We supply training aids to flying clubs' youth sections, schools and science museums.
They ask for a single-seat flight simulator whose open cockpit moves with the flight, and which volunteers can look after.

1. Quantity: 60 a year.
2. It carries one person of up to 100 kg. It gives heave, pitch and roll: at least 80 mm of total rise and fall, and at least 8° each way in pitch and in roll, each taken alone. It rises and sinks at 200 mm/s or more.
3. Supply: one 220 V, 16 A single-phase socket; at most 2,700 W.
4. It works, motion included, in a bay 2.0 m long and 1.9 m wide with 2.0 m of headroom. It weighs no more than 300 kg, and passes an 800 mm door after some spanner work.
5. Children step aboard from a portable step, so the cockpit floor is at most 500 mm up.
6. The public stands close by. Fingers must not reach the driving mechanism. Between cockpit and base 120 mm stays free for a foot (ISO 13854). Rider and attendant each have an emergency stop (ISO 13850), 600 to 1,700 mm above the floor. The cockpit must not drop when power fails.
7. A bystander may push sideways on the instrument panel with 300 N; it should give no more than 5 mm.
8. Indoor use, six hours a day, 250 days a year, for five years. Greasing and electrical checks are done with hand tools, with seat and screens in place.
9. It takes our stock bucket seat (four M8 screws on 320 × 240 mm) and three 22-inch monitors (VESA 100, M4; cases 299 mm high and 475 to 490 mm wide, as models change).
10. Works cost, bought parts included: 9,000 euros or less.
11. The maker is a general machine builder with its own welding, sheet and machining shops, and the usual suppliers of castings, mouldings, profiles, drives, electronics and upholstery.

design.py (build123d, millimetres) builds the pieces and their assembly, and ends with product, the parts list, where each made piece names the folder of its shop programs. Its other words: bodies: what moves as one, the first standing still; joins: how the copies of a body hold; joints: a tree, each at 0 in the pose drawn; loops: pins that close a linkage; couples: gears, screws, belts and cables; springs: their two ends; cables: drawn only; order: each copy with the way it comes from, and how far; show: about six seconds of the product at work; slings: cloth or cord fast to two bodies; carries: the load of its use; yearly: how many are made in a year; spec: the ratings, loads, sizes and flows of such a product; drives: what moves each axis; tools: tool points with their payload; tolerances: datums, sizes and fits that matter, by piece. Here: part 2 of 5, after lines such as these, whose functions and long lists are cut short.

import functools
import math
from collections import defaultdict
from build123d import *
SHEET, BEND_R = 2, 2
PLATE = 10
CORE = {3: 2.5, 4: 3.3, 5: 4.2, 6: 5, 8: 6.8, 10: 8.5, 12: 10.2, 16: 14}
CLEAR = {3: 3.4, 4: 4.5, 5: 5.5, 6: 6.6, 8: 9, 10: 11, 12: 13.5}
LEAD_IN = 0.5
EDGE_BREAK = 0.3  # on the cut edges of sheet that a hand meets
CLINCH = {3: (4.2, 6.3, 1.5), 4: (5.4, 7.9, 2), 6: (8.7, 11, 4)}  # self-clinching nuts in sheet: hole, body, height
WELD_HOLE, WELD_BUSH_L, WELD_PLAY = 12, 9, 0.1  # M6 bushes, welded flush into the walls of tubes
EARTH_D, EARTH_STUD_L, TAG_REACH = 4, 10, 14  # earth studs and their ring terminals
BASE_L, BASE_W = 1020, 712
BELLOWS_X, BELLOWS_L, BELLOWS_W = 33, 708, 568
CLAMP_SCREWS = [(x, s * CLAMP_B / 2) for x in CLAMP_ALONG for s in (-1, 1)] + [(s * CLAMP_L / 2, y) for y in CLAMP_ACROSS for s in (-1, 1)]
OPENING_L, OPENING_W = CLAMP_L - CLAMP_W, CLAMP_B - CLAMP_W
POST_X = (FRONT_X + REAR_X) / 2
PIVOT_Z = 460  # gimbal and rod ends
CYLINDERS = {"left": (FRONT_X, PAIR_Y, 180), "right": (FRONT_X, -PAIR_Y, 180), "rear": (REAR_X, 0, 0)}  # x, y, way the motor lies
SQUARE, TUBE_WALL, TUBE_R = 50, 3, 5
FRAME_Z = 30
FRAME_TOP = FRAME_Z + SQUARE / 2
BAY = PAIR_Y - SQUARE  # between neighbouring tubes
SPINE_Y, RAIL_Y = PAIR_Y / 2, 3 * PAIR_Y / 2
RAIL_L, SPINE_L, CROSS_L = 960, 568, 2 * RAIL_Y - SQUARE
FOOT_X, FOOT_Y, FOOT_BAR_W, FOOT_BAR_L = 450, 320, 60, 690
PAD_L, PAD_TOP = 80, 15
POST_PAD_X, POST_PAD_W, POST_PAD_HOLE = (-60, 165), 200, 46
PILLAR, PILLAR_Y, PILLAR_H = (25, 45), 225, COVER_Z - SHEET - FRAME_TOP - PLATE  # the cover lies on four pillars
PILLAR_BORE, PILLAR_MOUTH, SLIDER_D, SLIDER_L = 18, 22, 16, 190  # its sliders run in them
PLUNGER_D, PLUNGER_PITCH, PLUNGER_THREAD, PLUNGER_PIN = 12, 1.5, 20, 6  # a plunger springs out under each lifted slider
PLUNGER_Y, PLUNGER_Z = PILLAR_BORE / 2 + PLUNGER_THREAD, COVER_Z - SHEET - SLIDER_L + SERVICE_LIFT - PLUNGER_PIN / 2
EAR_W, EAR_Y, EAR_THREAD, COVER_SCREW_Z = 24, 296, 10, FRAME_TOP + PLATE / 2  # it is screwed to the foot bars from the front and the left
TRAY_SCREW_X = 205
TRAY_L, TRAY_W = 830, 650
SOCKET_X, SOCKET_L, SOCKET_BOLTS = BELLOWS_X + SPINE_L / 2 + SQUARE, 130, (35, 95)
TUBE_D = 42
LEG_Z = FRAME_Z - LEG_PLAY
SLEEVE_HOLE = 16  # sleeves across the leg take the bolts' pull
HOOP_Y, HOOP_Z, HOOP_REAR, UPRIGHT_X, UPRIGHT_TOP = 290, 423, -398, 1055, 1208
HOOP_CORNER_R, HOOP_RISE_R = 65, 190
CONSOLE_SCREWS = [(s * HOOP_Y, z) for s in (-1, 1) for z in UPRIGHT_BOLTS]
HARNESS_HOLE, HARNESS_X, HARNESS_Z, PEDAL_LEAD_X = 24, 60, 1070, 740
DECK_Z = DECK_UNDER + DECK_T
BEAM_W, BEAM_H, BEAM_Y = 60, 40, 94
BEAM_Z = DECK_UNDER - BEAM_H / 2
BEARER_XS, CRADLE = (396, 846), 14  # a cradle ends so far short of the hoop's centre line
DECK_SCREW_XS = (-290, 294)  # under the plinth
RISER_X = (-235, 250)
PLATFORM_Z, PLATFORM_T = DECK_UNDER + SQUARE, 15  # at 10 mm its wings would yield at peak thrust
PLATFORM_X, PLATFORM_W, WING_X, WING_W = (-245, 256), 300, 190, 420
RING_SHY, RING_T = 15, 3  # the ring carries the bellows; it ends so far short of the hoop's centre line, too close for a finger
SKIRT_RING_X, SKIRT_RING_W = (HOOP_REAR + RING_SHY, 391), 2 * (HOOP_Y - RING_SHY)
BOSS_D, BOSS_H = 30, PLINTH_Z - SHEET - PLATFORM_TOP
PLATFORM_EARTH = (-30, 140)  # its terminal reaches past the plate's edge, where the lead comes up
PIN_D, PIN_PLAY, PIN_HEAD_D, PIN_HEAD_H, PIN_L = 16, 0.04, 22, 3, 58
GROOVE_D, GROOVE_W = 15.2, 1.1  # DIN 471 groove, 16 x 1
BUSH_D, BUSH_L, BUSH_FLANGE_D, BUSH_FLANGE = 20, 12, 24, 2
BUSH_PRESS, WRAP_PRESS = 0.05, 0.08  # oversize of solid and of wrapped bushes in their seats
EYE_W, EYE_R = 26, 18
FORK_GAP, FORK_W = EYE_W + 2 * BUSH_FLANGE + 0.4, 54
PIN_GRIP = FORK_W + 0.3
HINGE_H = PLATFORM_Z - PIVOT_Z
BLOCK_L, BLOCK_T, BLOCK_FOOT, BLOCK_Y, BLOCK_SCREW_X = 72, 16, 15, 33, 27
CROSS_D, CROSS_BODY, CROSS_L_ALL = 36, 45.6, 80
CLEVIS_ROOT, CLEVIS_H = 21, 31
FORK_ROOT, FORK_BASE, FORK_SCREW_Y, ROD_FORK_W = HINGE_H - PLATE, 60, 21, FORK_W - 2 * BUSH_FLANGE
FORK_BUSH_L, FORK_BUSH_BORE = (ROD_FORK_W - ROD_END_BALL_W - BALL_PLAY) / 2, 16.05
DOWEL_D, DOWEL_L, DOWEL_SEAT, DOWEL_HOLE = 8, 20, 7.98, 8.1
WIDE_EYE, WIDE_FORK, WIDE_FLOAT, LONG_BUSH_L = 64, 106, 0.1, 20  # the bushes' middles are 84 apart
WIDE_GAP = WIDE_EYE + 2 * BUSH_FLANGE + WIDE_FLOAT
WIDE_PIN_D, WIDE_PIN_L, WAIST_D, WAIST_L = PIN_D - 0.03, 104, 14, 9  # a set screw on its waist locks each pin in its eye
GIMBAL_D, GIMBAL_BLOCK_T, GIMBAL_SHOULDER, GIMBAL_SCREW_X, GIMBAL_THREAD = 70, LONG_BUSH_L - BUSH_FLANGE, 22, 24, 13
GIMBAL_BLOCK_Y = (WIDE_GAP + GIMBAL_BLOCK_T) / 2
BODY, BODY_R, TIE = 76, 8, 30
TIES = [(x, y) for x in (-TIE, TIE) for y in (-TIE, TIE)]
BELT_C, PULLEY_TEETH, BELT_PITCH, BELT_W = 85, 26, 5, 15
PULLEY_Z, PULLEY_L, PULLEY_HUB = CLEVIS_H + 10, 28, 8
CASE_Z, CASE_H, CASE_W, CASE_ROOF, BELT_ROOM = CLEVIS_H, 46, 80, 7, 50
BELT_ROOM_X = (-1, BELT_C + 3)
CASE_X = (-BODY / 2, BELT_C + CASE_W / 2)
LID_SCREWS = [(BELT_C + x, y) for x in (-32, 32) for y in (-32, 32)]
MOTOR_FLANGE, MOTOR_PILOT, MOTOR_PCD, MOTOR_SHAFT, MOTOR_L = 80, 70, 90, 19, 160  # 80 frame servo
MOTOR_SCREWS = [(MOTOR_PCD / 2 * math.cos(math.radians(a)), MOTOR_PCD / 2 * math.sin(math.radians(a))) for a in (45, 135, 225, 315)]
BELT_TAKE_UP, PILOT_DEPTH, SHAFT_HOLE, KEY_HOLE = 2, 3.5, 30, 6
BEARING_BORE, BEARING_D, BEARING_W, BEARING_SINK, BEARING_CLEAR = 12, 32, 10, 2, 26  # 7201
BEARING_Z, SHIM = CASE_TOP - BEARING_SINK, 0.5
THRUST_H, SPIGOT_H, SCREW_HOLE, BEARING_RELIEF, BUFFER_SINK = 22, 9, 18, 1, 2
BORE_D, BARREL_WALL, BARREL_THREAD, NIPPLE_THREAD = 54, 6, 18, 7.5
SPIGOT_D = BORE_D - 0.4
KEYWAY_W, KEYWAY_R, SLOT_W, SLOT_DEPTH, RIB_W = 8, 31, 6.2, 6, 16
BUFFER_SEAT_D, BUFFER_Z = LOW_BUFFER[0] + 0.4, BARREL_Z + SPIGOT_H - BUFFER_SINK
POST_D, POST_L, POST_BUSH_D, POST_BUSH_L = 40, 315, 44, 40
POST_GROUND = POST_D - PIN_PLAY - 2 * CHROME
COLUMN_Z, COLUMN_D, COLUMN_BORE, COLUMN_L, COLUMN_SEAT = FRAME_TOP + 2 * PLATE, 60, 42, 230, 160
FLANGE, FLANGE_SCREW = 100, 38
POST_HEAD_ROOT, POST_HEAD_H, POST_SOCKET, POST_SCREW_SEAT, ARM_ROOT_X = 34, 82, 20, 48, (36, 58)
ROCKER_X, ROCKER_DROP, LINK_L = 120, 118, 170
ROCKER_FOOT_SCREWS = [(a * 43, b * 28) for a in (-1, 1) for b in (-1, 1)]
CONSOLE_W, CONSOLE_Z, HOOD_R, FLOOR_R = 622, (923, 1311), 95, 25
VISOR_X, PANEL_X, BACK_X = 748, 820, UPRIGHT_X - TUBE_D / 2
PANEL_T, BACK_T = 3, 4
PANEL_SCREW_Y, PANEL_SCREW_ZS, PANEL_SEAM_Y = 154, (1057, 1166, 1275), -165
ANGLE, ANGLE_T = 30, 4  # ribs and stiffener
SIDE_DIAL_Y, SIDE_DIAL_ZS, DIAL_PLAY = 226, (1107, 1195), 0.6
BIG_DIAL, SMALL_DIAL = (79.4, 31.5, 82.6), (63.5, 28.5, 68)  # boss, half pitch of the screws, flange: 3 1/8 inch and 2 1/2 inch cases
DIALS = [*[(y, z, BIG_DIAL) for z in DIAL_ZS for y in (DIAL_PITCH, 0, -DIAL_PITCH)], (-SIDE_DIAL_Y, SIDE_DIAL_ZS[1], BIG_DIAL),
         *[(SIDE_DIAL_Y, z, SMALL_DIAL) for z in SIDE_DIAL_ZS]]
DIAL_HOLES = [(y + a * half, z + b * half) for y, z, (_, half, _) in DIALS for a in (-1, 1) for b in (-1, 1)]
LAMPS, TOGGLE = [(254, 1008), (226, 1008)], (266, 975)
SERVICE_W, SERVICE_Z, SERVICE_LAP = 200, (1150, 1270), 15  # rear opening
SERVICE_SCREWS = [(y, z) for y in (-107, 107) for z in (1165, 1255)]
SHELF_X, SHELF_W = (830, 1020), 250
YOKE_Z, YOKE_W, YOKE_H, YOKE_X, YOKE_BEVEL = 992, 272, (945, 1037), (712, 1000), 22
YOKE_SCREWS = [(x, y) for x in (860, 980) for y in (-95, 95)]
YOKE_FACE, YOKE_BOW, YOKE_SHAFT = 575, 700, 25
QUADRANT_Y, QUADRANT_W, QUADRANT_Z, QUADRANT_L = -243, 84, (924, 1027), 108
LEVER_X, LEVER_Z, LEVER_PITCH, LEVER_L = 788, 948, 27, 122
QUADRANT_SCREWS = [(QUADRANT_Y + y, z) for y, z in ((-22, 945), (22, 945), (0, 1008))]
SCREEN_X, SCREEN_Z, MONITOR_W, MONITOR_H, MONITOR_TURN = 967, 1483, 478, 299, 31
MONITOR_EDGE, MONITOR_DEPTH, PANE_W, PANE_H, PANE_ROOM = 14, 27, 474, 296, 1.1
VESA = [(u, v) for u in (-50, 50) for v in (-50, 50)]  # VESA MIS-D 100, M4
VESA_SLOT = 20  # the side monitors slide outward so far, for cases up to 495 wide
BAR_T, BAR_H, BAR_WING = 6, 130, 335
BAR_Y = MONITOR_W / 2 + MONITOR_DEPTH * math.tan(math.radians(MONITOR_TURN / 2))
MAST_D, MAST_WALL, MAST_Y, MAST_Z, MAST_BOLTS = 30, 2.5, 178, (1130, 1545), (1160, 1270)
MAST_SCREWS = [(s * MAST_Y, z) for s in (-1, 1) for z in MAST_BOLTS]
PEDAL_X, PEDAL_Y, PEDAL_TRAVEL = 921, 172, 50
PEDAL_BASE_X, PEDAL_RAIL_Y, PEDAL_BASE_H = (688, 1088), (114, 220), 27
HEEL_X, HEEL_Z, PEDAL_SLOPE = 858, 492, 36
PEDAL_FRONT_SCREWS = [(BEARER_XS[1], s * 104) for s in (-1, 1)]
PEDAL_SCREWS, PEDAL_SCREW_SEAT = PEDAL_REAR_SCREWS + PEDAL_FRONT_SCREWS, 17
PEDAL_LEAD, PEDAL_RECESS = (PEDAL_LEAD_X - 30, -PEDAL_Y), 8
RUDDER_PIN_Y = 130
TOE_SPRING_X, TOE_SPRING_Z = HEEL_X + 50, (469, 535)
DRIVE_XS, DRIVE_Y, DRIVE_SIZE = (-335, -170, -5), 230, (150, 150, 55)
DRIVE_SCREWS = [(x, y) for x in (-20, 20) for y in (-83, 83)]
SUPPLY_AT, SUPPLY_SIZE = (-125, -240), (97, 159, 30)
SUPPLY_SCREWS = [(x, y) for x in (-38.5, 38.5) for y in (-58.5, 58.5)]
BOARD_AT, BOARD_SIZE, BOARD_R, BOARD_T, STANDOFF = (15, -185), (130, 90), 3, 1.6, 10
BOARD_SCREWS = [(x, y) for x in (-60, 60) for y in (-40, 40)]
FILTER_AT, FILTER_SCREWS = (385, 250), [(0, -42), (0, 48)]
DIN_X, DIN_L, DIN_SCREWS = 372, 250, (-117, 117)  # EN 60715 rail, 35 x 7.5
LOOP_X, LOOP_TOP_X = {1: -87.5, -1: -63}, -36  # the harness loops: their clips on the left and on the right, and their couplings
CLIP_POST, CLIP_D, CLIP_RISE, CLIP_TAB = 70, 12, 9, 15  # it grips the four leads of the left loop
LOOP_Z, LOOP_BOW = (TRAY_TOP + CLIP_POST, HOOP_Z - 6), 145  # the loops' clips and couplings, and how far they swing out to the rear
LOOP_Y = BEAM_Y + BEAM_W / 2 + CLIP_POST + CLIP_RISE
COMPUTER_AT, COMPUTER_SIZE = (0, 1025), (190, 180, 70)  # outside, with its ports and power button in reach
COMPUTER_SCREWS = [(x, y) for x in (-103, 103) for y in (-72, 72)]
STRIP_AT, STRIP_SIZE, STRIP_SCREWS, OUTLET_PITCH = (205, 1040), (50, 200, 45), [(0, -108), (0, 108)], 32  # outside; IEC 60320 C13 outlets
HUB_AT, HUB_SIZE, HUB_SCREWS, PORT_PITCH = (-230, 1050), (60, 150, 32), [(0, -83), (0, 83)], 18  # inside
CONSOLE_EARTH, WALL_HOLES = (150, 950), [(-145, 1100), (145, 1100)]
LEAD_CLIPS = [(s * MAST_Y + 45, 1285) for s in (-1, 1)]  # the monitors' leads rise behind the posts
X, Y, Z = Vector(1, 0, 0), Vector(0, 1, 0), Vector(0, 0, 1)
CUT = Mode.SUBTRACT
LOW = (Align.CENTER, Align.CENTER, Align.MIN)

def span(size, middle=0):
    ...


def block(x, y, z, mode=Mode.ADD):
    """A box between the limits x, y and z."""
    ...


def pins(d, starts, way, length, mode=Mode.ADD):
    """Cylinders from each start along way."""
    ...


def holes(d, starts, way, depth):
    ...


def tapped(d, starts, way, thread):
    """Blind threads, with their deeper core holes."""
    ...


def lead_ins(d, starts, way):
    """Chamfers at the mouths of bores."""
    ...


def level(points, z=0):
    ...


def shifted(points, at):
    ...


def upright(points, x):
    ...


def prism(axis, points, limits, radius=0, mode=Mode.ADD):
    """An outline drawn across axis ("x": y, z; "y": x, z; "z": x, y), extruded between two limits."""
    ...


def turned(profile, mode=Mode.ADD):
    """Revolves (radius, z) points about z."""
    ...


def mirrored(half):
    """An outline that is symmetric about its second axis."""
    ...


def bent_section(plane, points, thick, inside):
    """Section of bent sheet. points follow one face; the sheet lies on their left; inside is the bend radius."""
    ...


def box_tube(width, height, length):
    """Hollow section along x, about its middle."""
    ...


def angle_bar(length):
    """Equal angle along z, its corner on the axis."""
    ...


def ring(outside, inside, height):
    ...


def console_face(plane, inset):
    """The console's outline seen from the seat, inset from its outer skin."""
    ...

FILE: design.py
def make_console_back():
    with BuildPart() as back:
        extrude(console_face(Plane.XY, SHEET), amount=BACK_T)
        with BuildSketch():
            with Locations((0, sum(SERVICE_Z) / 2)):
                RectangleRounded(SERVICE_W, SERVICE_Z[1] - SERVICE_Z[0], 10)
            with Locations(*CONSOLE_SCREWS, *MAST_SCREWS):
                Circle(CLEAR[6] / 2)
            with Locations((-HOOP_Y, HARNESS_Z), (HOOP_Y, HARNESS_Z), *WALL_HOLES):
                Circle(HARNESS_HOLE / 2)
            for d, places in BACK_THREADS.items():
                with Locations(*places):
                    Circle(d / 2)
        extrude(amount=BACK_T, mode=CUT)
    return back.part


HUB_THREADS, UNIT_THREADS = shifted(HUB_SCREWS, HUB_AT), shifted(STRIP_SCREWS, STRIP_AT) + shifted(COMPUTER_SCREWS, COMPUTER_AT)
BACK_THREADS = {4: [*SERVICE_SCREWS, *HUB_THREADS, *UNIT_THREADS, CONSOLE_EARTH], 6: LEAD_CLIPS}


def make_console_lid():
    """Closes the rear opening."""
    with BuildPart() as lid:
        with BuildSketch():
            with Locations((0, sum(SERVICE_Z) / 2)):
                RectangleRounded(SERVICE_W + 2 * SERVICE_LAP, SERVICE_Z[1] - SERVICE_Z[0] + 2 * SERVICE_LAP, 8)
                with GridLocations(14, 0, 13, 1):
                    SlotOverall(70, 6, rotation=90, mode=CUT)
            with Locations(*SERVICE_SCREWS):
                Circle(CLEAR[4] / 2, mode=CUT)
        extrude(amount=SHEET)
    return lid.part


RIB_L = CONSOLE_Z[1] - CONSOLE_Z[0] - 2 * SHEET
RIB_HOLE = 14


def make_console_rib():
    """Angle behind the instrument plate; drilled in both legs, so that it serves left and right."""
    with BuildPart() as rib:
        add(angle_bar(RIB_L))
        heights = [z - CONSOLE_Z[0] - SHEET for z in PANEL_SCREW_ZS]
        holes(4, [(0, RIB_HOLE, z) for z in heights], X, ANGLE_T)
        holes(4, [(RIB_HOLE, 0, z) for z in heights], Y, ANGLE_T)
    return rib.part


def make_yoke_shelf():
    half, low = SHELF_W / 2, CONSOLE_Z[0] + SHEET
    with BuildPart() as shelf:
        channel = bent_section(Plane.YZ.offset(SHELF_X[0]), [(half, low), (half, YOKE_H[0]), (-half, YOKE_H[0]), (-half, low)], SHEET,
                               BEND_R)
        extrude(channel, amount=SHELF_X[1] - SHELF_X[0], dir=X)
        holes(CLEAR[5], level(YOKE_SCREWS, YOKE_H[0]), -Z, SHEET)
    return shelf.part


def yoke_section(play=0):
    half, low, top = YOKE_W / 2 + play, YOKE_H[0] - play, YOKE_H[1] + play
    return mirrored([(half, low), (half, top - YOKE_BEVEL), (half - YOKE_BEVEL, top)])


PANEL_SEAM = [(PANEL_SEAM_Y, 1035), (PANEL_SEAM_Y, 1300)]
QUADRANT_LEAD, LEAD_HOLE = (QUADRANT_Y, 975), 20  # a USB plug passes


def make_instrument_plate():
    """Drawn flat: x is the product's -y, y its z, and the face toward the seat is on top."""
    seen = lambda points: [(-y, z) for y, z in points]
    with BuildPart() as plate:
        extrude(console_face(Plane.XY, SHEET + 0.5), amount=PANEL_T)
        prism("z", yoke_section(0.5), (0, PANEL_T), 1, CUT)
        with BuildSketch():
            for y, z, (boss, _, _) in DIALS:
                with Locations((-y, z)):
                    Circle((boss + DIAL_PLAY) / 2)
            for d, places in ((CLEAR[3], DIAL_HOLES), (5.2, LAMPS), (6.4, [TOGGLE]), (CLEAR[4], QUADRANT_SCREWS),
                              (LEAD_HOLE, [QUADRANT_LEAD]),
                              (CLEAR[4], [(s * PANEL_SCREW_Y, z) for s in (-1, 1) for z in PANEL_SCREW_ZS])):
                with Locations(*seen(places)):
                    Circle(d / 2)
        extrude(amount=PANEL_T, mode=CUT)
        groove = [(-PANEL_SEAM_Y, PANEL_T - EDGE_BREAK), *[(x, PANEL_T) for x in span(2 * EDGE_BREAK, -PANEL_SEAM_Y)]]
        prism("y", groove, [z for _, z in PANEL_SEAM], mode=CUT)  # engraved seam
    return plate.part


# ---------------------------------------------------------------- dials, bought; z points toward the seat, 0 is the plate's back
DIAL_DEPTH, DIAL_FACE, GLASS_Z, BEZEL_TOP, BEZEL_W = 70, -2, 3, PANEL_T + 1.5, 3
SPINDLE_D, SPINDLE_L, SLEEVE_D, SLEEVE_L = 2, 6, 4, 2  # a second hand turns on a sleeve round the spindle
SHORT_HAND, SLIP_ARM, SLIP_BALL_D = [(2, -5), (2.5, 12), (0.4, 20)], [(0.4, 0), (0.4, -18)], 7
HORIZON_D, HORIZON_Z, CAGE_D, CAGE_L, TRUNNION_D = 56, -28, 70, 58, 3


def dial_shell(boss, half, flange):
    """Adds a case with its bezel, open down to the face."""
    with BuildSketch() as plan:
        RectangleRounded(flange, flange, 5)
    extrude(plan.sketch, amount=-8)
    pins(boss, [(0, 0, -DIAL_DEPTH)], Z, DIAL_DEPTH + BEZEL_TOP)
    holes(boss - 2 * BEZEL_W, [(0, 0, GLASS_Z)], Z, BEZEL_TOP)
    holes(boss - 2 * BEZEL_W - 2, [(0, 0, DIAL_FACE)], Z, BEZEL_TOP - DIAL_FACE)
    holes(3, [(a * half, b * half, 0) for a in (-1, 1) for b in (-1, 1)], -Z, 8)


def scale_ticks(radius, z):
    with BuildSketch(Plane.XY.offset(z)) as ticks:
        with PolarLocations(radius - 3.5, 12):
            Rectangle(7, 1.6)
        with PolarLocations(radius - 2, 12, start_angle=15):
            Rectangle(4, 1)
    return ticks.sketch


def dial_case(boss, half, flange):
    with BuildPart() as case:
        dial_shell(boss, half, flange)
        extrude(scale_ticks(boss / 2 - 5.5, DIAL_FACE), amount=-0.6, mode=CUT)
        holes(SLEEVE_D, [(0, 0, DIAL_FACE)], -Z, SLEEVE_L)
        holes(SPINDLE_D, [(0, 0, DIAL_FACE)], -Z, SPINDLE_L)
    return case.part


def dial_glass(boss):
    with BuildPart() as glass:
        pins(boss - 2 * BEZEL_W, [(0, 0, GLASS_Z)], Z, BEZEL_TOP - GLASS_Z)
    return glass.part


def spindle():
    pins(SPINDLE_D, [(0, 0, 0)], -Z, SPINDLE_L - DIAL_FACE)


def dial_needle(boss):
    with BuildPart() as needle:
        prism("z", mirrored([(1.6, -8), (1.6, boss / 2 - 14), (0.3, boss / 2 - 7)]), (0, 1))
        pins(7, [(0, 0, 0)], Z, 1)
        spindle()
    return needle.part


def second_hand(half, tip=0):
    """The altimeter's short hand, or the slip ball on its arm."""
    low, high = DIAL_FACE + 0.5, -0.5
    with BuildPart() as hand:
        prism("z", mirrored(half), (low, high))
        if tip:
            pins(tip, [(0, half[-1][1], low)], Z, high - low)
        pins(SLEEVE_D + 2, [(0, 0, low)], Z, high - low)
        pins(SLEEVE_D, [(0, 0, low)], -Z, SLEEVE_L + 0.5)
        holes(SPINDLE_D + 0.1, [(0, 0, 0)], -Z, SPINDLE_L)
    return hand.part


def wings(heights):
    """Adds an aircraft seen from behind."""
    prism("z", mirrored([(2, -2.5), (3, -1), (24, -1), (24, 1), (3, 1), (0.6, 3), (0.6, 7)]), heights)


def make_turn_symbol():
    with BuildPart() as symbol:
        wings((0, 1))
        spindle()
    return symbol.part


def make_compass_card():
    radius = BIG_DIAL[0] / 2 - BEZEL_W - 2
    with BuildPart() as card:
        pins(2 * radius, [(0, 0, 0)], Z, 1)
        extrude(scale_ticks(radius - 1, 1), amount=-0.4, mode=CUT)
        spindle()
    return card.part


def make_heading_symbol():
    """An aircraft seen from above, behind the glass; its nose is the lubber line."""
    with BuildPart() as symbol:
        prism("z", mirrored([(7, -20), (7, -17), (2, -13), (2.5, -3), (17, -7), (17, -3), (2.5, 7), (2, 16), (0.3, 25)]), (GLASS_Z - 0.8, GLASS_Z))
    return symbol.part


def make_horizon_case():
    with BuildPart() as case:
        dial_shell(*BIG_DIAL)
        holes(CAGE_D + 1, [(0, 0, DIAL_FACE)], -Z, CAGE_L + 1)
        holes(SLEEVE_D, [(0, 0, DIAL_FACE - CAGE_L)], -Z, SPINDLE_L)
    return case.part


def make_horizon_cage():
    """Turns with the bank, and carries the ball."""
    with BuildPart() as cage:
        pins(CAGE_D, [(0, 0, DIAL_FACE)], -Z, CAGE_L)
        holes(HORIZON_D + 1, [(0, 0, DIAL_FACE)], -Z, CAGE_L - 2)
        pins(SLEEVE_D, [(0, 0, DIAL_FACE - CAGE_L)], -Z, SPINDLE_L)
        holes(TRUNNION_D, [(-CAGE_D / 2, 0, HORIZON_Z)], X, CAGE_D)
        with Locations(*[Rot(0, 0, bank) * Pos(0, CAGE_D / 2 - 3, DIAL_FACE) for bank in (-60, -30, -20, -10, 0, 10, 20, 30, 60)]):
            Box(1, 4, 1.2, mode=CUT)
    return cage.part


def make_horizon_ball():
    """Tilts with the pitch; the horizon and the pitch ladder are engraved."""
    with BuildPart() as ball:
        with Locations((0, 0, HORIZON_Z)):
            Sphere(HORIZON_D / 2, rotation=(90, 0, 0))
            for pitch, length in ((-30, 14), (-20, 8), (-10, 12), (0, 22), (10, 12), (20, 8), (30, 14)):
                with Locations(Rot(pitch, 0, 0) * Pos(0, 0, HORIZON_D / 2)):
                    Box(length, 0.8, 3, mode=CUT)
        pins(TRUNNION_D, [(2 - CAGE_D / 2, 0, HORIZON_Z)], X, CAGE_D - 4)
    return ball.part


def make_horizon_symbol():
    with BuildPart() as symbol:
        wings((GLASS_Z - 0.8, GLASS_Z))
    return symbol.part


def make_dial_knob():
    with BuildPart() as knob:
        pins(12, [(0, 0, PANEL_T + 2)], Z, 10)
        chamfer(knob.edges().sort_by(Axis.Z)[-1], 1)
        pins(3.04, [(0, 0, -8)], Z, PANEL_T + 10)
    return knob.part


# ---------------------------------------------------------------- yoke, bought; drawn where it stands
def make_yoke_housing():
    front, back = YOKE_X
    with BuildPart() as housing:
        prism("x", yoke_section(), YOKE_X)
        prism("y", [(front, YOKE_H[1] - 16), (front + 13, YOKE_H[1]), (front, YOKE_H[1])], span(YOKE_W), mode=CUT)
        for side in (-1, 1):
            prism("z", [(front, side * (YOKE_W / 2 - 6)), (front + 9, side * YOKE_W / 2), (front, side * YOKE_W / 2)], YOKE_H, mode=CUT)
            block((front, front + 6), span(24, side * 115), (YOKE_H[0] + 8, YOKE_H[0] + 40), CUT)  # pockets for its desk clamps
        pins(44, [(front, 0, YOKE_Z)], -X, 8)
        holes(YOKE_SHAFT + 0.2, [(front - 8, 0, YOKE_Z)], X, back - front - 4)
        holes(5, level(YOKE_SCREWS, YOKE_H[0]), Z, 12)
    return housing.part


def make_yoke_wheel():
    face = YOKE_FACE
    with BuildPart() as wheel:
        prism("x", mirrored([(140, 913), (99, 1036), (95, 1062), (72, 1062), (72, 1030), (84, 1022), (112, 939), (31, 939), (31, 1025),
                             (14, 1031)]), (face, face + 90), 3)
        # side view: upright grips with finger notches, and heads that lean forward
        prism("y", [(face, 905), (face + 38, 905), (face + 40, 945), (face + 35, 955), (face + 40, 966), (face + 35, 977), (face + 40, 988),
                    (face + 38, 1004), (face + 44, 1027), (face + 76, 1030),
                    (face + 76, 1044), (face + 64, 1057), (face + 47, 1063), (face + 24, 1051), (face + 9, 1036), (face, 1016)], span(300),
              mode=Mode.INTERSECT)
        pins(2 * YOKE_BOW, [(face + YOKE_BOW, 0, 900)], Z, 200, Mode.INTERSECT)  # its face is bowed
        block((face + 30, face + 52), span(48), (YOKE_Z - 20, YOKE_Z + 24))
        pins(YOKE_SHAFT, [(face + 40, 0, YOKE_Z)], X, 290)
    return wheel.part


# ---------------------------------------------------------------- throttle quadrant, bought; y = 0 is its middle
def make_quadrant_housing():
    low, top = QUADRANT_Z
    front = PANEL_X - QUADRANT_L
    with BuildPart() as housing:
        with BuildSketch(Plane.XZ) as side:
            Polygon((front, low), (PANEL_X, low), (PANEL_X, top), (front, top), align=None)
            fillet(side.vertices().group_by(Axis.X)[0].sort_by(Axis.Y)[-1], 72)
        extrude(amount=QUADRANT_W / 2, both=True)
        for k in (-1, 0, 1):
            y = k * LEVER_PITCH
            block((front, LEVER_X + 14), span(4.4, y), (LEVER_Z - 2, top), CUT)
            holes(28, [(LEVER_X, y - 2.2, LEVER_Z)], Y, 4.4)
            block((front - 2, front), span(14, y), (low + 3, low + 19))  # rocker switch
        pins(8, [(LEVER_X, -QUADRANT_W / 2, LEVER_Z)], Y, QUADRANT_W)
        for s in (-1, 1):
            pins(34, [(LEVER_X, s * QUADRANT_W / 2, LEVER_Z)], s * Y, 1)
        holes(4, [(PANEL_X, y - QUADRANT_Y, z) for y, z in QUADRANT_SCREWS], -X, 10)
    return housing.part


def make_lever():
    """Origin on the lever's pivot."""
    with BuildPart() as part:
        block(span(10), span(4), (0, LEVER_L))
        pins(26, [(0, -2, 0)], Y, 4)
        holes(8.1, [(0, -2, 0)], Y, 4)
    return part.part


def lever_knob(corners, length):
    """Round for the throttle, crowned for the propeller, fluted for the mixture."""
    with BuildPart() as knob:
        with BuildSketch(Plane.XZ):
            with Locations((0, LEVER_L)):
                if corners:
                    RegularPolygon(15, corners, rotation=180 / corners)
                else:
                    Circle(13)
        extrude(amount=length / 2, both=True)
        chamfer(knob.faces().filter_by(Axis.Y).edges(), 1.5)
        block(span(10), span(4), (0, LEVER_L), CUT)
    return knob.part


# ---------------------------------------------------------------- rudder pedals, bought; z = 0 is the deck
def make_pedal_base():
    (rear, front), (inner, outer), high = PEDAL_BASE_X, PEDAL_RAIL_Y, PEDAL_BASE_H
    half = [(rear, outer), (rear, inner), (775, inner), (790, inner + 14), (842, 92), (842, -92), (790, -inner - 14), (775, -inner),
            (rear, -inner), (rear, -outer),
            (front, -outer), (front, -inner - 12), (1040, -inner - 12), (1000, -84), (1000, 84), (1040, inner + 12), (front, inner + 12),
            (front, outer)]
    with BuildPart() as base:
        prism("z", half, (0, high), 5)
        chamfer(base.faces().sort_by(Axis.Z)[-1].edges(), 4)
        prism("x", mirrored([(74, high), (50, high + 21)]), (846, 996))
        for s in (-1, 1):
            for x in (878, 952):  # housings of the links
                prism("x", [(s * 54, high), (s * 108, high), (s * 100, high + 17), (s * 54, high + 21)], span(34, x))
            block((822, 1046), span(40, s * PEDAL_Y), (13, high), CUT)  # track of the slide
            block(span(2 * PEDAL_TRAVEL + 8, PEDAL_X), span(8.4, s * RUDDER_PIN_Y), (0, high), CUT)
            holes(7, [(1072, s * y, high) for y in (146, 200)], -Z, 14)
        prism("z", [(PEDAL_X + a * w, b * y)
                    for a, b, w, y in ((1, 1, 14, 0), (1, 1, 70, 156), (-1, 1, 70, 156), (-1, 1, 14, 0), (-1, -1, 70, 156),
                                       (1, -1, 70, 156))], (0, 10), mode=CUT)
        pins(10, [(PEDAL_X, 0, 0)], Z, 10)
        holes(CLEAR[6], level(PEDAL_SCREWS), Z, high)
        holes(11, level(PEDAL_SCREWS, PEDAL_SCREW_SEAT), Z, high)
        holes(HARNESS_HOLE + 4, level([PEDAL_LEAD]), Z, PEDAL_RECESS)  # its lead leaves from the hollow underside
    return base.part


def make_pedal_plate():
    with BuildPart() as plate:
        prism("z", [(846, -50), (996, -50), (996, 50), (846, 50)], (PEDAL_BASE_H + 21, PEDAL_BASE_H + 24), 8)
        holes(7, [(PEDAL_X + x, y, PEDAL_BASE_H + 24) for x in (-65, 65) for y in (-40, 40)], -Z, 1.5)  # its sunk screws
    return plate.part


def make_tension_knob():
    with BuildPart() as knob:
        turned([(0, 0), (44, 0), (44, 13), (45, 13), (45, 15), (43, 19), (22, 27), (11, 27), (9, 23), (0, 23)])
        with PolarLocations(36, 16):
            with Locations((0, 0, 24)):
                Box(13, 2.5, 9, mode=CUT)
    return knob.part


def make_rudder_bar():
    """Under the base; it makes the slides move in opposite ways."""
    with BuildPart() as bar:
        with BuildSketch():
            SlotOverall(2 * RUDDER_PIN_Y + 42, 20, rotation=90)
            Circle(10.2 / 2, mode=CUT)
            with Locations((0, RUDDER_PIN_Y + 5), (0, -RUDDER_PIN_Y - 5)):
                SlotOverall(22, 8.2, rotation=90, mode=CUT)
        extrude(amount=6)
    return bar.part


def pedal_slide(side):
    """y = 0 is the pedal's middle."""
    high, heel = PEDAL_BASE_H, HEEL_Z - DECK_Z
    with BuildPart() as slide:
        prism("y", [(822, high), (962, high), (955, high + 9), (880, high + 12), (836, high + 12)], span(96))
        block((878, 890), span(39.6), (14, high))
        block((878, TOE_SPRING_X + 10), span(39.6), (14, TOE_SPRING_Z[0] - DECK_Z))  # seat of the brake spring
        for s in (-1, 1):
            prism("y", [(HEEL_X - 20, high + 8), (955, high + 8), (962, heel + 38), (HEEL_X + 6, heel + 7), (HEEL_X - 6, heel + 7)],
                  span(9, s * 22.7))
        block((HEEL_X - 14, 965), span(36.4), (high + 3, high + 12), CUT)
        block((892, 965), span(36.4), (high, high + 12), CUT)
        pins(8, [(HEEL_X, -25, heel)], Y, 50)
        pins(8, [(PEDAL_X, side * (RUDDER_PIN_Y - PEDAL_Y), 3)], Z, high)
    return slide.part


def make_pedal():
    """Origin on the heel pivot, x along the tread."""
    under, top = 14, 26
    with BuildPart() as pedal:
        prism("z", [(x, y) for y, x in mirrored([(34, -6), (47, 8), (47, 72), (33, 84), (33, 126), (47, 142), (47, 196), (26, 206)])],
              (under, top), 5)
        chamfer(pedal.faces().sort_by(Axis.Z)[-1].edges(), 2.5)
        prism("y", [(-6, top - 4), (0, top - 4), (-4, top + 14), (-9, top + 14)], span(66))  # heel cup
        for x in (16, 28, 40, 163, 174, 185):
            block(span(4, x), span(64), (top, top + 1.5))
        block((84, 140), span(12), (top - 3, top), CUT)
        pins(9, [(92, 0, top - 3)], Z, 4)
        prism("y", [(-4, under), (-9, 0), (-4, -8), (12, -9), (90, -49), (138, -4), (140, under)], span(36))  # web over the brake spring
        holes(8.2, [(0, -18, 0)], Y, 36)
        with Locations(Rot(0, PEDAL_SLOPE, 0) * Pos(TOE_SPRING_X - HEEL_X + 1, 0, TOE_SPRING_Z[1] - HEEL_Z)):  # pocket of the spring
            Cylinder(11, 70, align=(Align.CENTER, Align.CENTER, Align.MAX), mode=CUT)
    return pedal.part


# ================================================================ monitors; x = 0 is the screen, +x its back
def make_monitor():
    w, h = MONITOR_W - 1, MONITOR_H
    with BuildPart() as monitor:
        block((0, MONITOR_EDGE), span(w), span(h))
        with BuildSketch(Plane.YZ.offset(MONITOR_EDGE)):
            RectangleRounded(360, 210, 30)
        extrude(amount=MONITOR_DEPTH - MONITOR_EDGE, taper=35)
        block((0, 1), span(PANE_W + 2 * PANE_ROOM), span(PANE_H + 2 * PANE_ROOM), CUT)
        holes(4, upright(VESA, MONITOR_DEPTH), -X, 10)
    return monitor.part


def make_monitor_screen():
    with BuildPart() as screen:
        block((0, 1), span(PANE_W), span(PANE_H))
    return screen.part


def monitor_place(side):
    """Middle of a screen: side 0 ahead, 1 to the left, -1 to the right."""
    return Pos(SCREEN_X, side * MONITOR_W / 2, SCREEN_Z) * Rot(0, 0, side * MONITOR_TURN) * Pos(0, side * MONITOR_W / 2, 0)


def make_monitor_bar():
    x, turn = SCREEN_X + MONITOR_DEPTH, math.radians(MONITOR_TURN)
    tip = (x - BAR_WING * math.sin(turn), BAR_Y + BAR_WING * math.cos(turn))
    with BuildPart() as bar:
        plan = bent_section(Plane.XY.offset(SCREEN_Z), [tip, (x, BAR_Y), (x, -BAR_Y), (tip[0], -tip[1])], BAR_T, BAR_T)
        extrude(plan, amount=BAR_H / 2, both=True)
        fillet([e for e in bar.edges() if abs(e.length - BAR_T) < 0.01 and abs(e.center().Y) > tip[1]], 10)
        for side in (-1, 0, 1):
            with BuildSketch(Plane(monitor_place(side) * Plane.YZ.offset(MONITOR_DEPTH).location)):
                with Locations(*shifted(VESA, (side * VESA_SLOT / 2, 0))):
                    if side:
                        SlotCenterToCenter(VESA_SLOT, CLEAR[4])
                    else:
                        Circle(CLEAR[4] / 2)
            extrude(amount=BAR_T, mode=CUT)
    return bar.part


def make_monitor_post():
    with BuildPart() as post:
        add(ring(MAST_D, MAST_D - 2 * MAST_WALL, MAST_Z[1] - MAST_Z[0]))
        holes(WELD_HOLE, [(0, 0, z - MAST_Z[0]) for z in MAST_BOLTS], X, MAST_D)
    return post.part


# ================================================================ base frame
def make_base_rail():
    return box_tube(SQUARE, SQUARE, RAIL_L)


def make_base_cross_tube():
    return box_tube(SQUARE, SQUARE, CROSS_L)


def make_base_spine():
    with BuildPart() as spine:
        add(box_tube(SQUARE, SQUARE, SPINE_L))
        holes(WELD_HOLE, [(s * TRAY_SCREW_X, 0, SQUARE / 2) for s in (-1, 1)], -Z, TUBE_WALL)
    return spine.part


def make_weld_bush():
    """z = 0 is flush with the tube; it points down."""
    with BuildPart() as bush:
        pins(WELD_HOLE - WELD_PLAY, [(0, 0, 0)], -Z, WELD_BUSH_L)
        holes(6, [(0, 0, 0)], -Z, WELD_BUSH_L)
    return bush.part


def make_leg_sleeve():
    return ring(SLEEVE_HOLE - WELD_PLAY, CLEAR[10], TUBE_D)


SOCKET_HOLES, SOCKET_WINDOW = [(x - SOCKET_L / 2, -SQUARE / 2, LEG_Z - FRAME_Z) for x in SOCKET_BOLTS], 18


def make_leg_socket():
    """The bolts' heads pass through the wall at -y and bear on the leg's sleeves."""
    with BuildPart() as socket:
        add(box_tube(SQUARE, SQUARE, SOCKET_L))
        holes(CLEAR[10], SOCKET_HOLES, Y, SQUARE)
        holes(SOCKET_WINDOW, SOCKET_HOLES, Y, TUBE_WALL)
    return socket.part


BAR_END = (0, BASE_W / 2 - SHEET, PLATE / 2)
BAR_EARS = [(BASE_L / 2 - SHEET - FOOT_X, s * EAR_Y, PLATE / 2) for s in (-1, 1)]


def foot_bar(ears):
    """Its left end and its ears reach the cover's skirt."""
    with BuildPart() as bar:
        with BuildSketch() as plan:
            with Locations((0, -FOOT_BAR_L / 2)):
                Rectangle(FOOT_BAR_W, FOOT_BAR_L / 2 + BAR_END[1], align=(Align.CENTER, Align.MIN))
            for x, y, _ in ears:
                with Locations((x / 2, y)):
                    Rectangle(x, EAR_W)
            fillet(plan.vertices(), 5)
            with GridLocations(0, 2 * FOOT_Y, 1, 2):
                Circle(16 / 2, mode=CUT)
            with GridLocations(0, 2 * PILLAR_Y, 1, 2):
                Circle(PILLAR_BORE / 2 + 1, mode=CUT)
        extrude(amount=PLATE)
        tapped(5, [BAR_END], -Y, EAR_THREAD)
        for ear in ears:
            tapped(5, [ear], -X, EAR_THREAD)
    return bar.part


def make_front_foot_bar():
    return foot_bar(BAR_EARS)


def make_rear_foot_bar():
    return foot_bar([])


BLOCK_SCREWS = [(a * BLOCK_SCREW_X, b * BLOCK_Y) for a in (-1, 1) for b in (-1, 1)]


def make_hinge_pad():
    with BuildPart() as pad:
        with BuildSketch():
            RectangleRounded(PAD_L, BAY, 2)
            with Locations(*BLOCK_SCREWS):
                Circle(8 / 2, mode=CUT)
        extrude(amount=PLATE)
    return pad.part


FLANGE_SCREWS = [(a * FLANGE_SCREW, b * FLANGE_SCREW) for a in (-1, 1) for b in (-1, 1)]
ROCKER_SCREWS = [(ROCKER_X + y, x) for x, y in ROCKER_FOOT_SCREWS]


def make_post_pad():
    with BuildPart() as pad:
        with BuildSketch():
            with Locations((sum(POST_PAD_X) / 2, 0)):
                RectangleRounded(POST_PAD_X[1] - POST_PAD_X[0], POST_PAD_W, 10)
            Circle(POST_PAD_HOLE / 2, mode=CUT)
            for d, places in ((10, FLANGE_SCREWS), (8, ROCKER_SCREWS)):
                with Locations(*places):
                    Circle(d / 2, mode=CUT)
        extrude(amount=PLATE)
    return pad.part


PILLAR_AXIS = PILLAR[1] / 2 - PLUNGER_Y


def make_cover_pillar():
    """Its plunger comes from +y."""
    with BuildPart() as pillar:
        Box(*PILLAR, PILLAR_H, align=LOW)
        holes(PILLAR_BORE, [(0, PILLAR_AXIS, 0)], Z, PILLAR_H)
        with Locations(Plane(origin=(0, PILLAR_AXIS, PILLAR_H), z_dir=-Z)):  # lead-in, and room for the slider's weld
            Cone(PILLAR_MOUTH / 2, PILLAR_BORE / 2, (PILLAR_MOUTH - PILLAR_BORE) / 2, align=LOW, mode=CUT)
        holes(PLUNGER_D, [(0, PILLAR_AXIS, PLUNGER_Z - FRAME_TOP - PLATE)], Y, PLUNGER_Y)
    return pillar.part


TRAY_SCREWS = [(BELLOWS_X + a * TRAY_SCREW_X, b * SPINE_Y) for a in (-1, 1) for b in (-1, 1)]
TRAY_M4 = ([p for x in DRIVE_XS for p in shifted(DRIVE_SCREWS, (x, DRIVE_Y))] + shifted(FILTER_SCREWS, FILTER_AT)
           + [(DIN_X, y) for y in DIN_SCREWS])
TRAY_M3 = shifted(BOARD_SCREWS, BOARD_AT)
TRAY_EARTHS = {"inlet": (190, 262), "cover": (200, -305), "platform": (95, 266)}
PIN_DRAW = PIN_L + 13
LOOP_POSTS = [(x, s * (LOOP_Y + CLIP_TAB)) for s, x in LOOP_X.items()]

def make_electrics_tray():
    with BuildPart() as tray:
        with BuildSketch():
            RectangleRounded(TRAY_L, TRAY_W, 10)
            with Locations(*[(x + PIN_DRAW / 2 * math.cos(math.radians(turn)), y) for x, y, turn in CYLINDERS.values()]):  # with room to draw the pins
                RectangleRounded(PAD_L + 16 + PIN_DRAW, BAY, 8, mode=CUT)
            with Locations((POST_X + sum(POST_PAD_X) / 2, 0)):
                RectangleRounded(POST_PAD_X[1] - POST_PAD_X[0] + 16, POST_PAD_W + 50, 8, mode=CUT)
            for d, places in ((CLEAR[6], TRAY_SCREWS), (CLINCH[6][0], LOOP_POSTS), (CLINCH[4][0], TRAY_M4), (CLINCH[3][0], TRAY_M3),
                              (EARTH_D, TRAY_EARTHS.values()), (CLEAR[3], shifted(SUPPLY_SCREWS, SUPPLY_AT))):
                with Locations(*places):
                    Circle(d / 2, mode=CUT)
        extrude(amount=SHEET)
    return tray.part


# ================================================================ upper frame
BEARER_L = 2 * (HOOP_Y - CRADLE)
BEARER_HOLES = [(y, BEARER_XS[1] - x, BEAM_H / 2) for x, y in PEDAL_FRONT_SCREWS]
MAIN_BEAM_X = (HOOP_REAR + CRADLE, BEARER_XS[0] - BEAM_W / 2)
MAIN_BEAM_L, MAIN_BEAM_MID = MAIN_BEAM_X[1] - MAIN_BEAM_X[0], sum(MAIN_BEAM_X) / 2
BEAM_CLIP_HOLE = (LOOP_TOP_X - MAIN_BEAM_MID, -BEAM_W / 2, LOOP_Z[1] + CLIP_TAB - BEAM_Z)
BEAM_NOTCH = (HOOP_REAR - MAIN_BEAM_MID, -BEAM_W / 2, HOOP_Z - BEAM_Z)
NOSE_BEAM_L = BEARER_XS[1] - BEARER_XS[0] - BEAM_W


def make_deck_bearer():
    """Lies across the hoop. Drawn along x."""
    with BuildPart() as bearer:
        add(box_tube(BEAM_W, BEAM_H, BEARER_L))
        with BuildSketch(Plane.XZ):  # cradles, open upward
            with Locations(*[(s * HOOP_Y, HOOP_Z - BEAM_Z + BEAM_H / 2) for s in (-1, 1)]):
                SlotCenterToCenter(BEAM_H, TUBE_D, rotation=90)
        extrude(amount=BEAM_W, both=True, mode=CUT)
        holes(WELD_HOLE, BEARER_HOLES, -Z, TUBE_WALL)
    return bearer.part


def make_main_beam():
    with BuildPart() as beam:
        add(box_tube(BEAM_W, BEAM_H, MAIN_BEAM_L))
        holes(TUBE_D, [BEAM_NOTCH], Y, BEAM_W)
        holes(WELD_HOLE, [(x - MAIN_BEAM_MID, 0, BEAM_H / 2) for x in DECK_SCREW_XS], -Z, TUBE_WALL)
        holes(WELD_HOLE, [BEAM_CLIP_HOLE], Y, BEAM_W)  # through both walls, so that it serves left and right
    return beam.part


def make_nose_beam():
    return box_tube(BEAM_W, BEAM_H, NOSE_BEAM_L)


def make_riser():
    return box_tube(SQUARE, SQUARE, RISER_X[1] - RISER_X[0])


FORK_SCREWS = [(x, y + s * FORK_SCREW_Y) for x, y, _ in CYLINDERS.values() for s in (-1, 1)]
GIMBAL_SCREWS = [(POST_X + a * GIMBAL_SCREW_X, b * GIMBAL_BLOCK_Y) for a in (-1, 1) for b in (-1, 1)]
PLATFORM_DOWELS = [(x, y) for x, y, _ in CYLINDERS.values()] + [(POST_X, s * GIMBAL_BLOCK_Y) for s in (-1, 1)]


def make_platform_plate():
    (rear, front), half, wing = PLATFORM_X, PLATFORM_W / 2, WING_W / 2
    with BuildPart() as plate:
        with BuildSketch() as plan:
            Polygon(*[(x, y) for y, x in mirrored([(half - 30, rear), (half, rear + 80), (half, WING_X - 60), (wing, WING_X + 10),
                                                   (wing, front)])], align=None)
            fillet(plan.vertices(), 8)
            with Locations((-100, 0), (135, 0)):
                RectangleRounded(110, 100, 20, mode=CUT)
            for d, places in ((CLEAR[8], FORK_SCREWS + GIMBAL_SCREWS), (DOWEL_HOLE, PLATFORM_DOWELS), (EARTH_D, [PLATFORM_EARTH])):
                with Locations(*places):
                    Circle(d / 2, mode=CUT)
        extrude(amount=PLATFORM_T)
        lead_ins(DOWEL_HOLE, level(PLATFORM_DOWELS), Z)
    return plate.part


def make_seat_boss():
    with BuildPart() as boss:
        add(ring(BOSS_D, 8, BOSS_H))
        chamfer(boss.edges().filter_by(GeomType.CIRCLE).sort_by(SortBy.RADIUS)[-2:], LEAD_IN)
    return boss.part


def make_bellows_ring():
    """It reaches out to the hoop, so that no hand gets over the bellows."""
    with BuildPart() as part:
        with BuildSketch() as plan:
            with Locations((sum(SKIRT_RING_X) / 2 - BELLOWS_X, 0)):
                Rectangle(SKIRT_RING_X[1] - SKIRT_RING_X[0], SKIRT_RING_W)
            fillet(plan.vertices().group_by(Axis.X)[0], HOOP_CORNER_R - RING_SHY)
            fillet(plan.vertices().group_by(Axis.X)[-1], 6)
            RectangleRounded(OPENING_L, OPENING_W, 6, mode=CUT)
            with Locations(*CLAMP_SCREWS):
                Circle(CLEAR[4] / 2, mode=CUT)
        extrude(amount=RING_T)
    return part.part


# ================================================================ cross hinge and forks; each about its pin's middle
def make_bearing_block():
    """Its foot is down, its bore along y."""
    with BuildPart() as part:
        with BuildSketch(Plane.XZ) as side:
            with Locations((0, BLOCK_FOOT / 2 - HINGE_H)):
                Rectangle(BLOCK_L, BLOCK_FOOT)
            with Locations((0, -HINGE_H / 2)):
                Rectangle(2 * EYE_R - 2, HINGE_H)
            Circle(EYE_R - 1)
            fillet([v for v in side.vertices() if abs(v.Y + HINGE_H - BLOCK_FOOT) < 0.01 and abs(v.X) < EYE_R], 3.2)
            Circle(BUSH_D / 2, mode=CUT)
        extrude(amount=BLOCK_T / 2, both=True)
        for s in (-1, 1):
            lead_ins(BUSH_D, [(0, s * BLOCK_T / 2, 0)], -s * Y)
        holes(CLEAR[8], [(s * (BLOCK_SCREW_X), 0, -HINGE_H) for s in (-1, 1)], Z, BLOCK_FOOT)
    return part.part


def make_cross_shaft():
    """Journals along z, pin along x."""
    journal, body, end = (PIN_D - PIN_PLAY) / 2, CROSS_BODY / 2, CROSS_L_ALL / 2
    half = [(journal - LEAD_IN, end), (journal, end - LEAD_IN), (journal, body), (CROSS_D / 2 - LEAD_IN, body),
            (CROSS_D / 2, body - LEAD_IN)]
    with BuildPart() as shaft:
        turned([(0, end), *half, *[(r, -z) for r, z in reversed(half)], (0, -end)])
        block(span(EYE_W), span(CROSS_D), span(CROSS_L_ALL), Mode.INTERSECT)
        holes(BUSH_D, [(-EYE_W / 2, 0, 0)], X, EYE_W)
        for s in (-1, 1):
            lead_ins(BUSH_D, [(s * EYE_W / 2, 0, 0)], -s * X)
    return shaft.part


def make_hinge_pin():
    """z = 0 under its head; it points down."""
    r, head = (PIN_D - PIN_PLAY) / 2, PIN_HEAD_D / 2
    with BuildPart() as pin:
        turned([(0, PIN_HEAD_H), (head - LEAD_IN, PIN_HEAD_H), (head, PIN_HEAD_H - LEAD_IN), (head, 0), (r, 0), (r, -PIN_GRIP),
                (GROOVE_D / 2, -PIN_GRIP),
                (GROOVE_D / 2, -PIN_GRIP - GROOVE_W), (r, -PIN_GRIP - GROOVE_W), (r, 1 - PIN_L), (r - 1, -PIN_L), (0, -PIN_L)])
    return pin.part


def lugs(root, width=FORK_W, gap=FORK_GAP, bore=PIN_D):
    """Adds two lugs round a pin along x, which rise from root below it."""
    with BuildSketch(Plane.YZ) as lug:
        Circle(EYE_R)
        with Locations((0, -root / 2)):
            Rectangle(2 * EYE_R, root)
    extrude(lug.sketch, amount=width / 2, both=True)
    block(span(gap), span(2 * EYE_R), (-root, EYE_R), CUT)
    pin_bore((0, 0, 0), X, width, bore)


def pin_bore(centre, way, width, bore):
    holes(bore, [Vector(centre) - way * (width / 2)], way, width)
    for s in (-1, 1):
        lead_ins(bore, [Vector(centre) + way * (s * width / 2)], -s * way)


def make_clevis():
    """Under each cylinder. Its flange is down."""
    with BuildPart() as clevis:
        with BuildSketch(Plane.XY.offset(-CLEVIS_H)):
            RectangleRounded(BODY, BODY, BODY_R)
            with Locations(*TIES):
                Circle(CLEAR[6] / 2, mode=CUT)
        extrude(amount=CLEVIS_H - CLEVIS_ROOT)
        lugs(CLEVIS_ROOT)
    return clevis.part


def make_rod_fork():
    """Holds a rod end under the platform plate: roll turns about its pin, pitch tilts the ball. Its base is down."""
    with BuildPart() as fork:
        block(span(ROD_FORK_W), span(FORK_BASE), (-HINGE_H, -FORK_ROOT))
        lugs(FORK_ROOT, ROD_FORK_W, FORK_GAP, BUSH_D)
        holes(8, [(0, s * FORK_SCREW_Y, -HINGE_H) for s in (-1, 1)], Z, PLATE)
        holes(DOWEL_SEAT, [(0, 0, -HINGE_H)], Z, PLATE)
        lead_ins(DOWEL_SEAT, [(0, 0, -HINGE_H)], Z)
    return fork.part


def make_fork_bush():
    """Pressed into a lug from outside; it centres the rod end's ball. z = 0 under its flange; it points down."""
    seat, bore, tip = (BUSH_D + BUSH_PRESS) / 2, FORK_BUSH_BORE / 2, -FORK_BUSH_L
    with BuildPart() as bush:
        turned([(bore + LEAD_IN, BUSH_FLANGE), (BUSH_FLANGE_D / 2, BUSH_FLANGE), (BUSH_FLANGE_D / 2, 0), (seat, 0), (seat, tip + LEAD_IN),
                (seat - LEAD_IN, tip), (bore + LEAD_IN, tip), (bore, tip + LEAD_IN), (bore, BUSH_FLANGE - LEAD_IN)])
    return bush.part


# ================================================================ gimbal and wide hinges
def make_wide_pin():
    r, end, waist = WIDE_PIN_D / 2, WIDE_PIN_L / 2, WAIST_L / 2
    half = [(0, end), (r - 1, end), (r, end - 1), (r, waist), (WAIST_D / 2, waist)]
    with BuildPart() as pin:
        turned([*half, *[(u, -z) for u, z in reversed(half)]])
    return pin.part


def wide_eye(centre, way, screw):
    """Bore for a wide pin, and the thread of its set screw."""
    pin_bore(centre, way, WIDE_EYE, PIN_D)
    holes(8, [centre], screw, EYE_R + 1)


def bush_lead_ins(way):
    """The bushes of a wide fork go in from between its lugs."""
    for s in (-1, 1):
        lead_ins(BUSH_D, [way * (s * WIDE_GAP / 2)], s * way)


def tangent_point(start, eye, hand):
    """Where a line from start touches an eye; hand is 1 if the eye lies on the line's left."""
    reach = Vector(start) - Vector(eye)
    point = Vector(eye) + reach.normalized().rotate(Axis.Z, hand * math.degrees(math.acos(EYE_R / reach.length))) * EYE_R
    return point.X, point.Y


def make_gimbal_cross():
    """Pitch journals along z, roll pin along x."""
    journal, body, end = WIDE_PIN_D / 2, WIDE_EYE / 2, WIDE_PIN_L / 2
    half = [(0, end), (journal - LEAD_IN, end), (journal, end - LEAD_IN), (journal, body), (GIMBAL_D / 2 - LEAD_IN, body),
            (GIMBAL_D / 2, body - LEAD_IN)]
    with BuildPart() as cross:
        turned([*half, *[(r, -z) for r, z in reversed(half)]])
        block(span(WIDE_EYE), span(2 * EYE_R), span(WIDE_PIN_L), Mode.INTERSECT)
        wide_eye((0, 0, 0), X, -Y)
    return cross.part


def make_gimbal_block():
    """Its foot is down, its bore along y."""
    foot, shoulder = (0, 0, -HINGE_H), (BLOCK_L / 2, GIMBAL_SHOULDER - HINGE_H)
    with BuildPart() as part:
        with BuildSketch(Plane.XZ):
            Polygon(*mirrored([(BLOCK_L / 2, -HINGE_H), shoulder, tangent_point(shoulder, (0, 0), 1)]), align=None)
            Circle(EYE_R)
        extrude(amount=GIMBAL_BLOCK_T / 2, both=True)
        pin_bore((0, 0, 0), Y, GIMBAL_BLOCK_T, BUSH_D)
        tapped(8, [(s * GIMBAL_SCREW_X, 0, -HINGE_H) for s in (-1, 1)], Z, GIMBAL_THREAD)
        holes(DOWEL_SEAT, [foot], Z, HINGE_H)
        lead_ins(DOWEL_SEAT, [foot], Z)
    return part.part


def make_rocker_foot():
    """Its flange is down."""
    with BuildPart() as foot:
        with BuildSketch(Plane.XY.offset(-HINGE_H)):
            RectangleRounded(WIDE_FORK, BODY, BODY_R)
            with Locations(*ROCKER_FOOT_SCREWS):
                Circle(CLEAR[8] / 2, mode=CUT)
        extrude(amount=PLATE)
        lugs(FORK_ROOT, WIDE_FORK, WIDE_GAP, BUSH_D)
        bush_lead_ins(X)
    return foot.part


# ================================================================ guide post and rocker
COLUMN_TOP = COLUMN_Z + COLUMN_L
POST_TOP = PIVOT_Z - POST_HEAD_H + POST_SOCKET
POST_THREAD = 26


def make_column_flange():
    with BuildPart() as flange:
        with BuildSketch():
            RectangleRounded(FLANGE, FLANGE, 10)
            Circle(POST_BUSH_D / 2, mode=CUT)
            with Locations(*FLANGE_SCREWS):
                Circle(CLEAR[10] / 2, mode=CUT)
        extrude(amount=PLATE)
    return flange.part


def make_guide_column():
    seat, out = POST_BUSH_D / 2, COLUMN_D / 2
    with BuildPart() as column:
        turned([(COLUMN_BORE / 2, 0), (out, 0), (out, COLUMN_L - 1), (out - 1, COLUMN_L), (seat + 1, COLUMN_L), (seat, COLUMN_L - 1),
                (seat, COLUMN_L - COLUMN_SEAT), (COLUMN_BORE / 2, COLUMN_L - COLUMN_SEAT)])
    return column.part


def make_guide_post():
    """z = 0 is its top."""
    with BuildPart() as post:
        Cylinder(POST_GROUND / 2, POST_L, align=(Align.CENTER, Align.CENTER, Align.MAX))
        chamfer(post.edges().filter_by(GeomType.CIRCLE), 1)
        tapped(12, [(0, 0, 0)], -Z, POST_THREAD)
    return post.part


def post_head_outline():
    """Seen from the side, without its lugs."""
    half, eye = WIDE_FORK / 2, (ROCKER_X, -ROCKER_DROP)
    under, over = (ARM_ROOT_X[0], -POST_HEAD_H), (ARM_ROOT_X[1], -POST_HEAD_ROOT)
    with BuildSketch() as side:
        Polygon((-half, -POST_HEAD_ROOT), (-half, -POST_HEAD_H), under, tangent_point(under, eye, 1), tangent_point(over, eye, -1), over,
                align=None)
        fillet(side.vertices().sort_by_distance(under)[0], 20)
        with Locations(eye):
            Circle(EYE_R)
    return side.sketch


def make_post_head():
    """Fork of the gimbal, with the arm for the rocker's upper eye."""
    with BuildPart() as head:
        extrude(Plane.XZ * post_head_outline(), amount=WIDE_EYE / 2, both=True)
        lugs(POST_HEAD_ROOT, WIDE_FORK, WIDE_GAP, BUSH_D)
        bush_lead_ins(X)
        wide_eye((ROCKER_X, 0, -ROCKER_DROP), Y, X)
        holes(POST_D, [(0, 0, -POST_HEAD_H)], Z, POST_SOCKET)
        lead_ins(POST_D, [(0, 0, -POST_HEAD_H)], Z)
        holes(CLEAR[12], [(0, 0, -POST_HEAD_H)], Z, POST_HEAD_H - POST_SCREW_SEAT)
        holes(20, [(0, 0, -POST_SCREW_SEAT)], Z, POST_SCREW_SEAT - POST_HEAD_ROOT)
    return head.part


LINK_SLOT, LINK_FORK, LINK_FLARE, LINK_CORNER = 38, 56, 50, 6.5


def link_outline():
    with BuildSketch() as plan:
        Polygon(*[(x, y) for y, x in mirrored([(WIDE_FORK / 2, -EYE_R), (WIDE_FORK / 2, LINK_FORK), (WIDE_EYE / 2, LINK_FORK + LINK_FLARE),
                                               (WIDE_EYE / 2, LINK_L + EYE_R)])], align=None)
        fillet(plan.vertices().group_by(Axis.X)[2], 20)
        RectangleRounded(2 * LINK_SLOT, WIDE_GAP, LINK_CORNER, mode=CUT)
    return plan.sketch


def make_rocker_link():
    """Its fork is at the origin, its eye at x = LINK_L; the pins lie along y."""
    with BuildPart() as link:
        with BuildSketch(Plane.XZ):
            with Locations((LINK_L / 2, 0)):
                SlotCenterToCenter(LINK_L, 2 * EYE_R)
        extrude(amount=WIDE_FORK / 2, both=True)
        extrude(link_outline(), amount=EYE_R, both=True, mode=Mode.INTERSECT)
        pin_bore((0, 0, 0), Y, WIDE_FORK, BUSH_D)
        bush_lead_ins(Y)
        wide_eye((LINK_L, 0, 0), Y, Z)
    return link.part


# ================================================================ electric cylinder; each piece stands on z = 0
def case_outline():
    with BuildSketch() as plan:
        with Locations((sum(CASE_X) / 2, 0)):
            RectangleRounded(CASE_X[1] - CASE_X[0], CASE_W, BODY_R)
    return plan.sketch


MOTOR_THREAD, LID_THREAD = 14, 10
SET_SCREW_Z = PULLEY_Z + PULLEY_L - PULLEY_HUB / 2


def make_case_lid():
    """Closes the belt's room beside the clevis."""
    with BuildPart() as lid:
        extrude(case_outline(), amount=SHEET)
        block((CASE_X[0], BODY / 2 + 0.5), span(CASE_W), (0, SHEET), CUT)
        holes(CLEAR[4], level(LID_SCREWS), Z, SHEET)
    return lid.part


def make_belt_case():
    with BuildPart() as case:
        extrude(case_outline(), amount=CASE_H)
        with BuildSketch():
            with Locations((sum(BELT_ROOM_X) / 2, 0)):
                SlotCenterToCenter(BELT_ROOM_X[1] - BELT_ROOM_X[0], BELT_ROOM)
        extrude(amount=CASE_H - CASE_ROOF, mode=CUT)
        with BuildSketch(Plane.XY.offset(CASE_H)):  # the motor's pilot slides in it, to tighten the belt
            with Locations((BELT_C, 0)):
                SlotCenterToCenter(BELT_TAKE_UP, MOTOR_PILOT + 0.4)
        extrude(amount=-PILOT_DEPTH, mode=CUT)
        holes(SHAFT_HOLE, [(BELT_C, 0, 0)], Z, CASE_H)
        holes(BEARING_CLEAR, [(0, 0, 0)], Z, CASE_H)
        holes(BEARING_D, [(0, 0, CASE_H)], -Z, BEARING_SINK)
        holes(CLEAR[6], level(TIES), Z, CASE_H)
        tapped(5, level(shifted(MOTOR_SCREWS, (BELT_C, 0)), CASE_H), -Z, MOTOR_THREAD)
        tapped(4, level(LID_SCREWS), Z, LID_THREAD)
        holes(KEY_HOLE, [(CASE_X[1], 0, SET_SCREW_Z - CASE_Z)], -X, CASE_W / 2)  # for the key of the pulley's set screw
    return case.part


def cap_outline():
    with BuildSketch() as plan:
        RectangleRounded(BODY, BODY, BODY_R)
        with Locations(*TIES):
            Circle(CLEAR[6] / 2, mode=CUT)
    return plan.sketch


BEARING_DEPTH = 2 * BEARING_W + SHIM - BEARING_SINK


def make_thrust_block():
    with BuildPart() as part:
        extrude(cap_outline(), amount=THRUST_H)
        pins(SPIGOT_D, [(0, 0, THRUST_H)], Z, SPIGOT_H)
        chamfer(part.edges().sort_by(Axis.Z)[-1], LEAD_IN)
        holes(SCREW_HOLE, [(0, 0, 0)], Z, THRUST_H + SPIGOT_H)
        holes(BUFFER_SEAT_D, [(0, 0, THRUST_H + SPIGOT_H)], -Z, BUFFER_SINK)
        holes(BEARING_CLEAR, [(0, 0, 0)], Z, BEARING_DEPTH + BEARING_RELIEF)
        holes(BEARING_D, [(0, 0, 0)], Z, BEARING_DEPTH)
        lead_ins(BEARING_D, [(0, 0, 0)], Z)
    return part.part


def barrel_section():
    """The extrusion: two keyways for the piston, a slot for the switches, a rib for the grease nipple, four screw ports."""
    with BuildSketch() as section:
        Circle(BORE_D / 2 + BARREL_WALL)
        with Locations(*TIES):
            Circle(BODY_R)
        for turn in (45, 135):
            Rectangle(2 * math.hypot(TIE, TIE), 11, rotation=turn)
        for turn in (0, 90):
            RectangleRounded(BODY, RIB_W, 1.5, rotation=turn)
        fillet([v for v in section.vertices() if abs(math.hypot(v.X, v.Y) - BORE_D / 2 - BARREL_WALL) < 0.01], 1)
        Circle(BORE_D / 2, mode=CUT)
        RectangleRounded(2 * KEYWAY_R, KEYWAY_W, 0.6, mode=CUT)
        with Locations((0, BODY / 2)):
            RectangleRounded(SLOT_W, 2 * SLOT_DEPTH, 0.6, mode=CUT)
        with Locations(*TIES):
            Circle(CORE[6] / 2, mode=CUT)
    return section.sketch
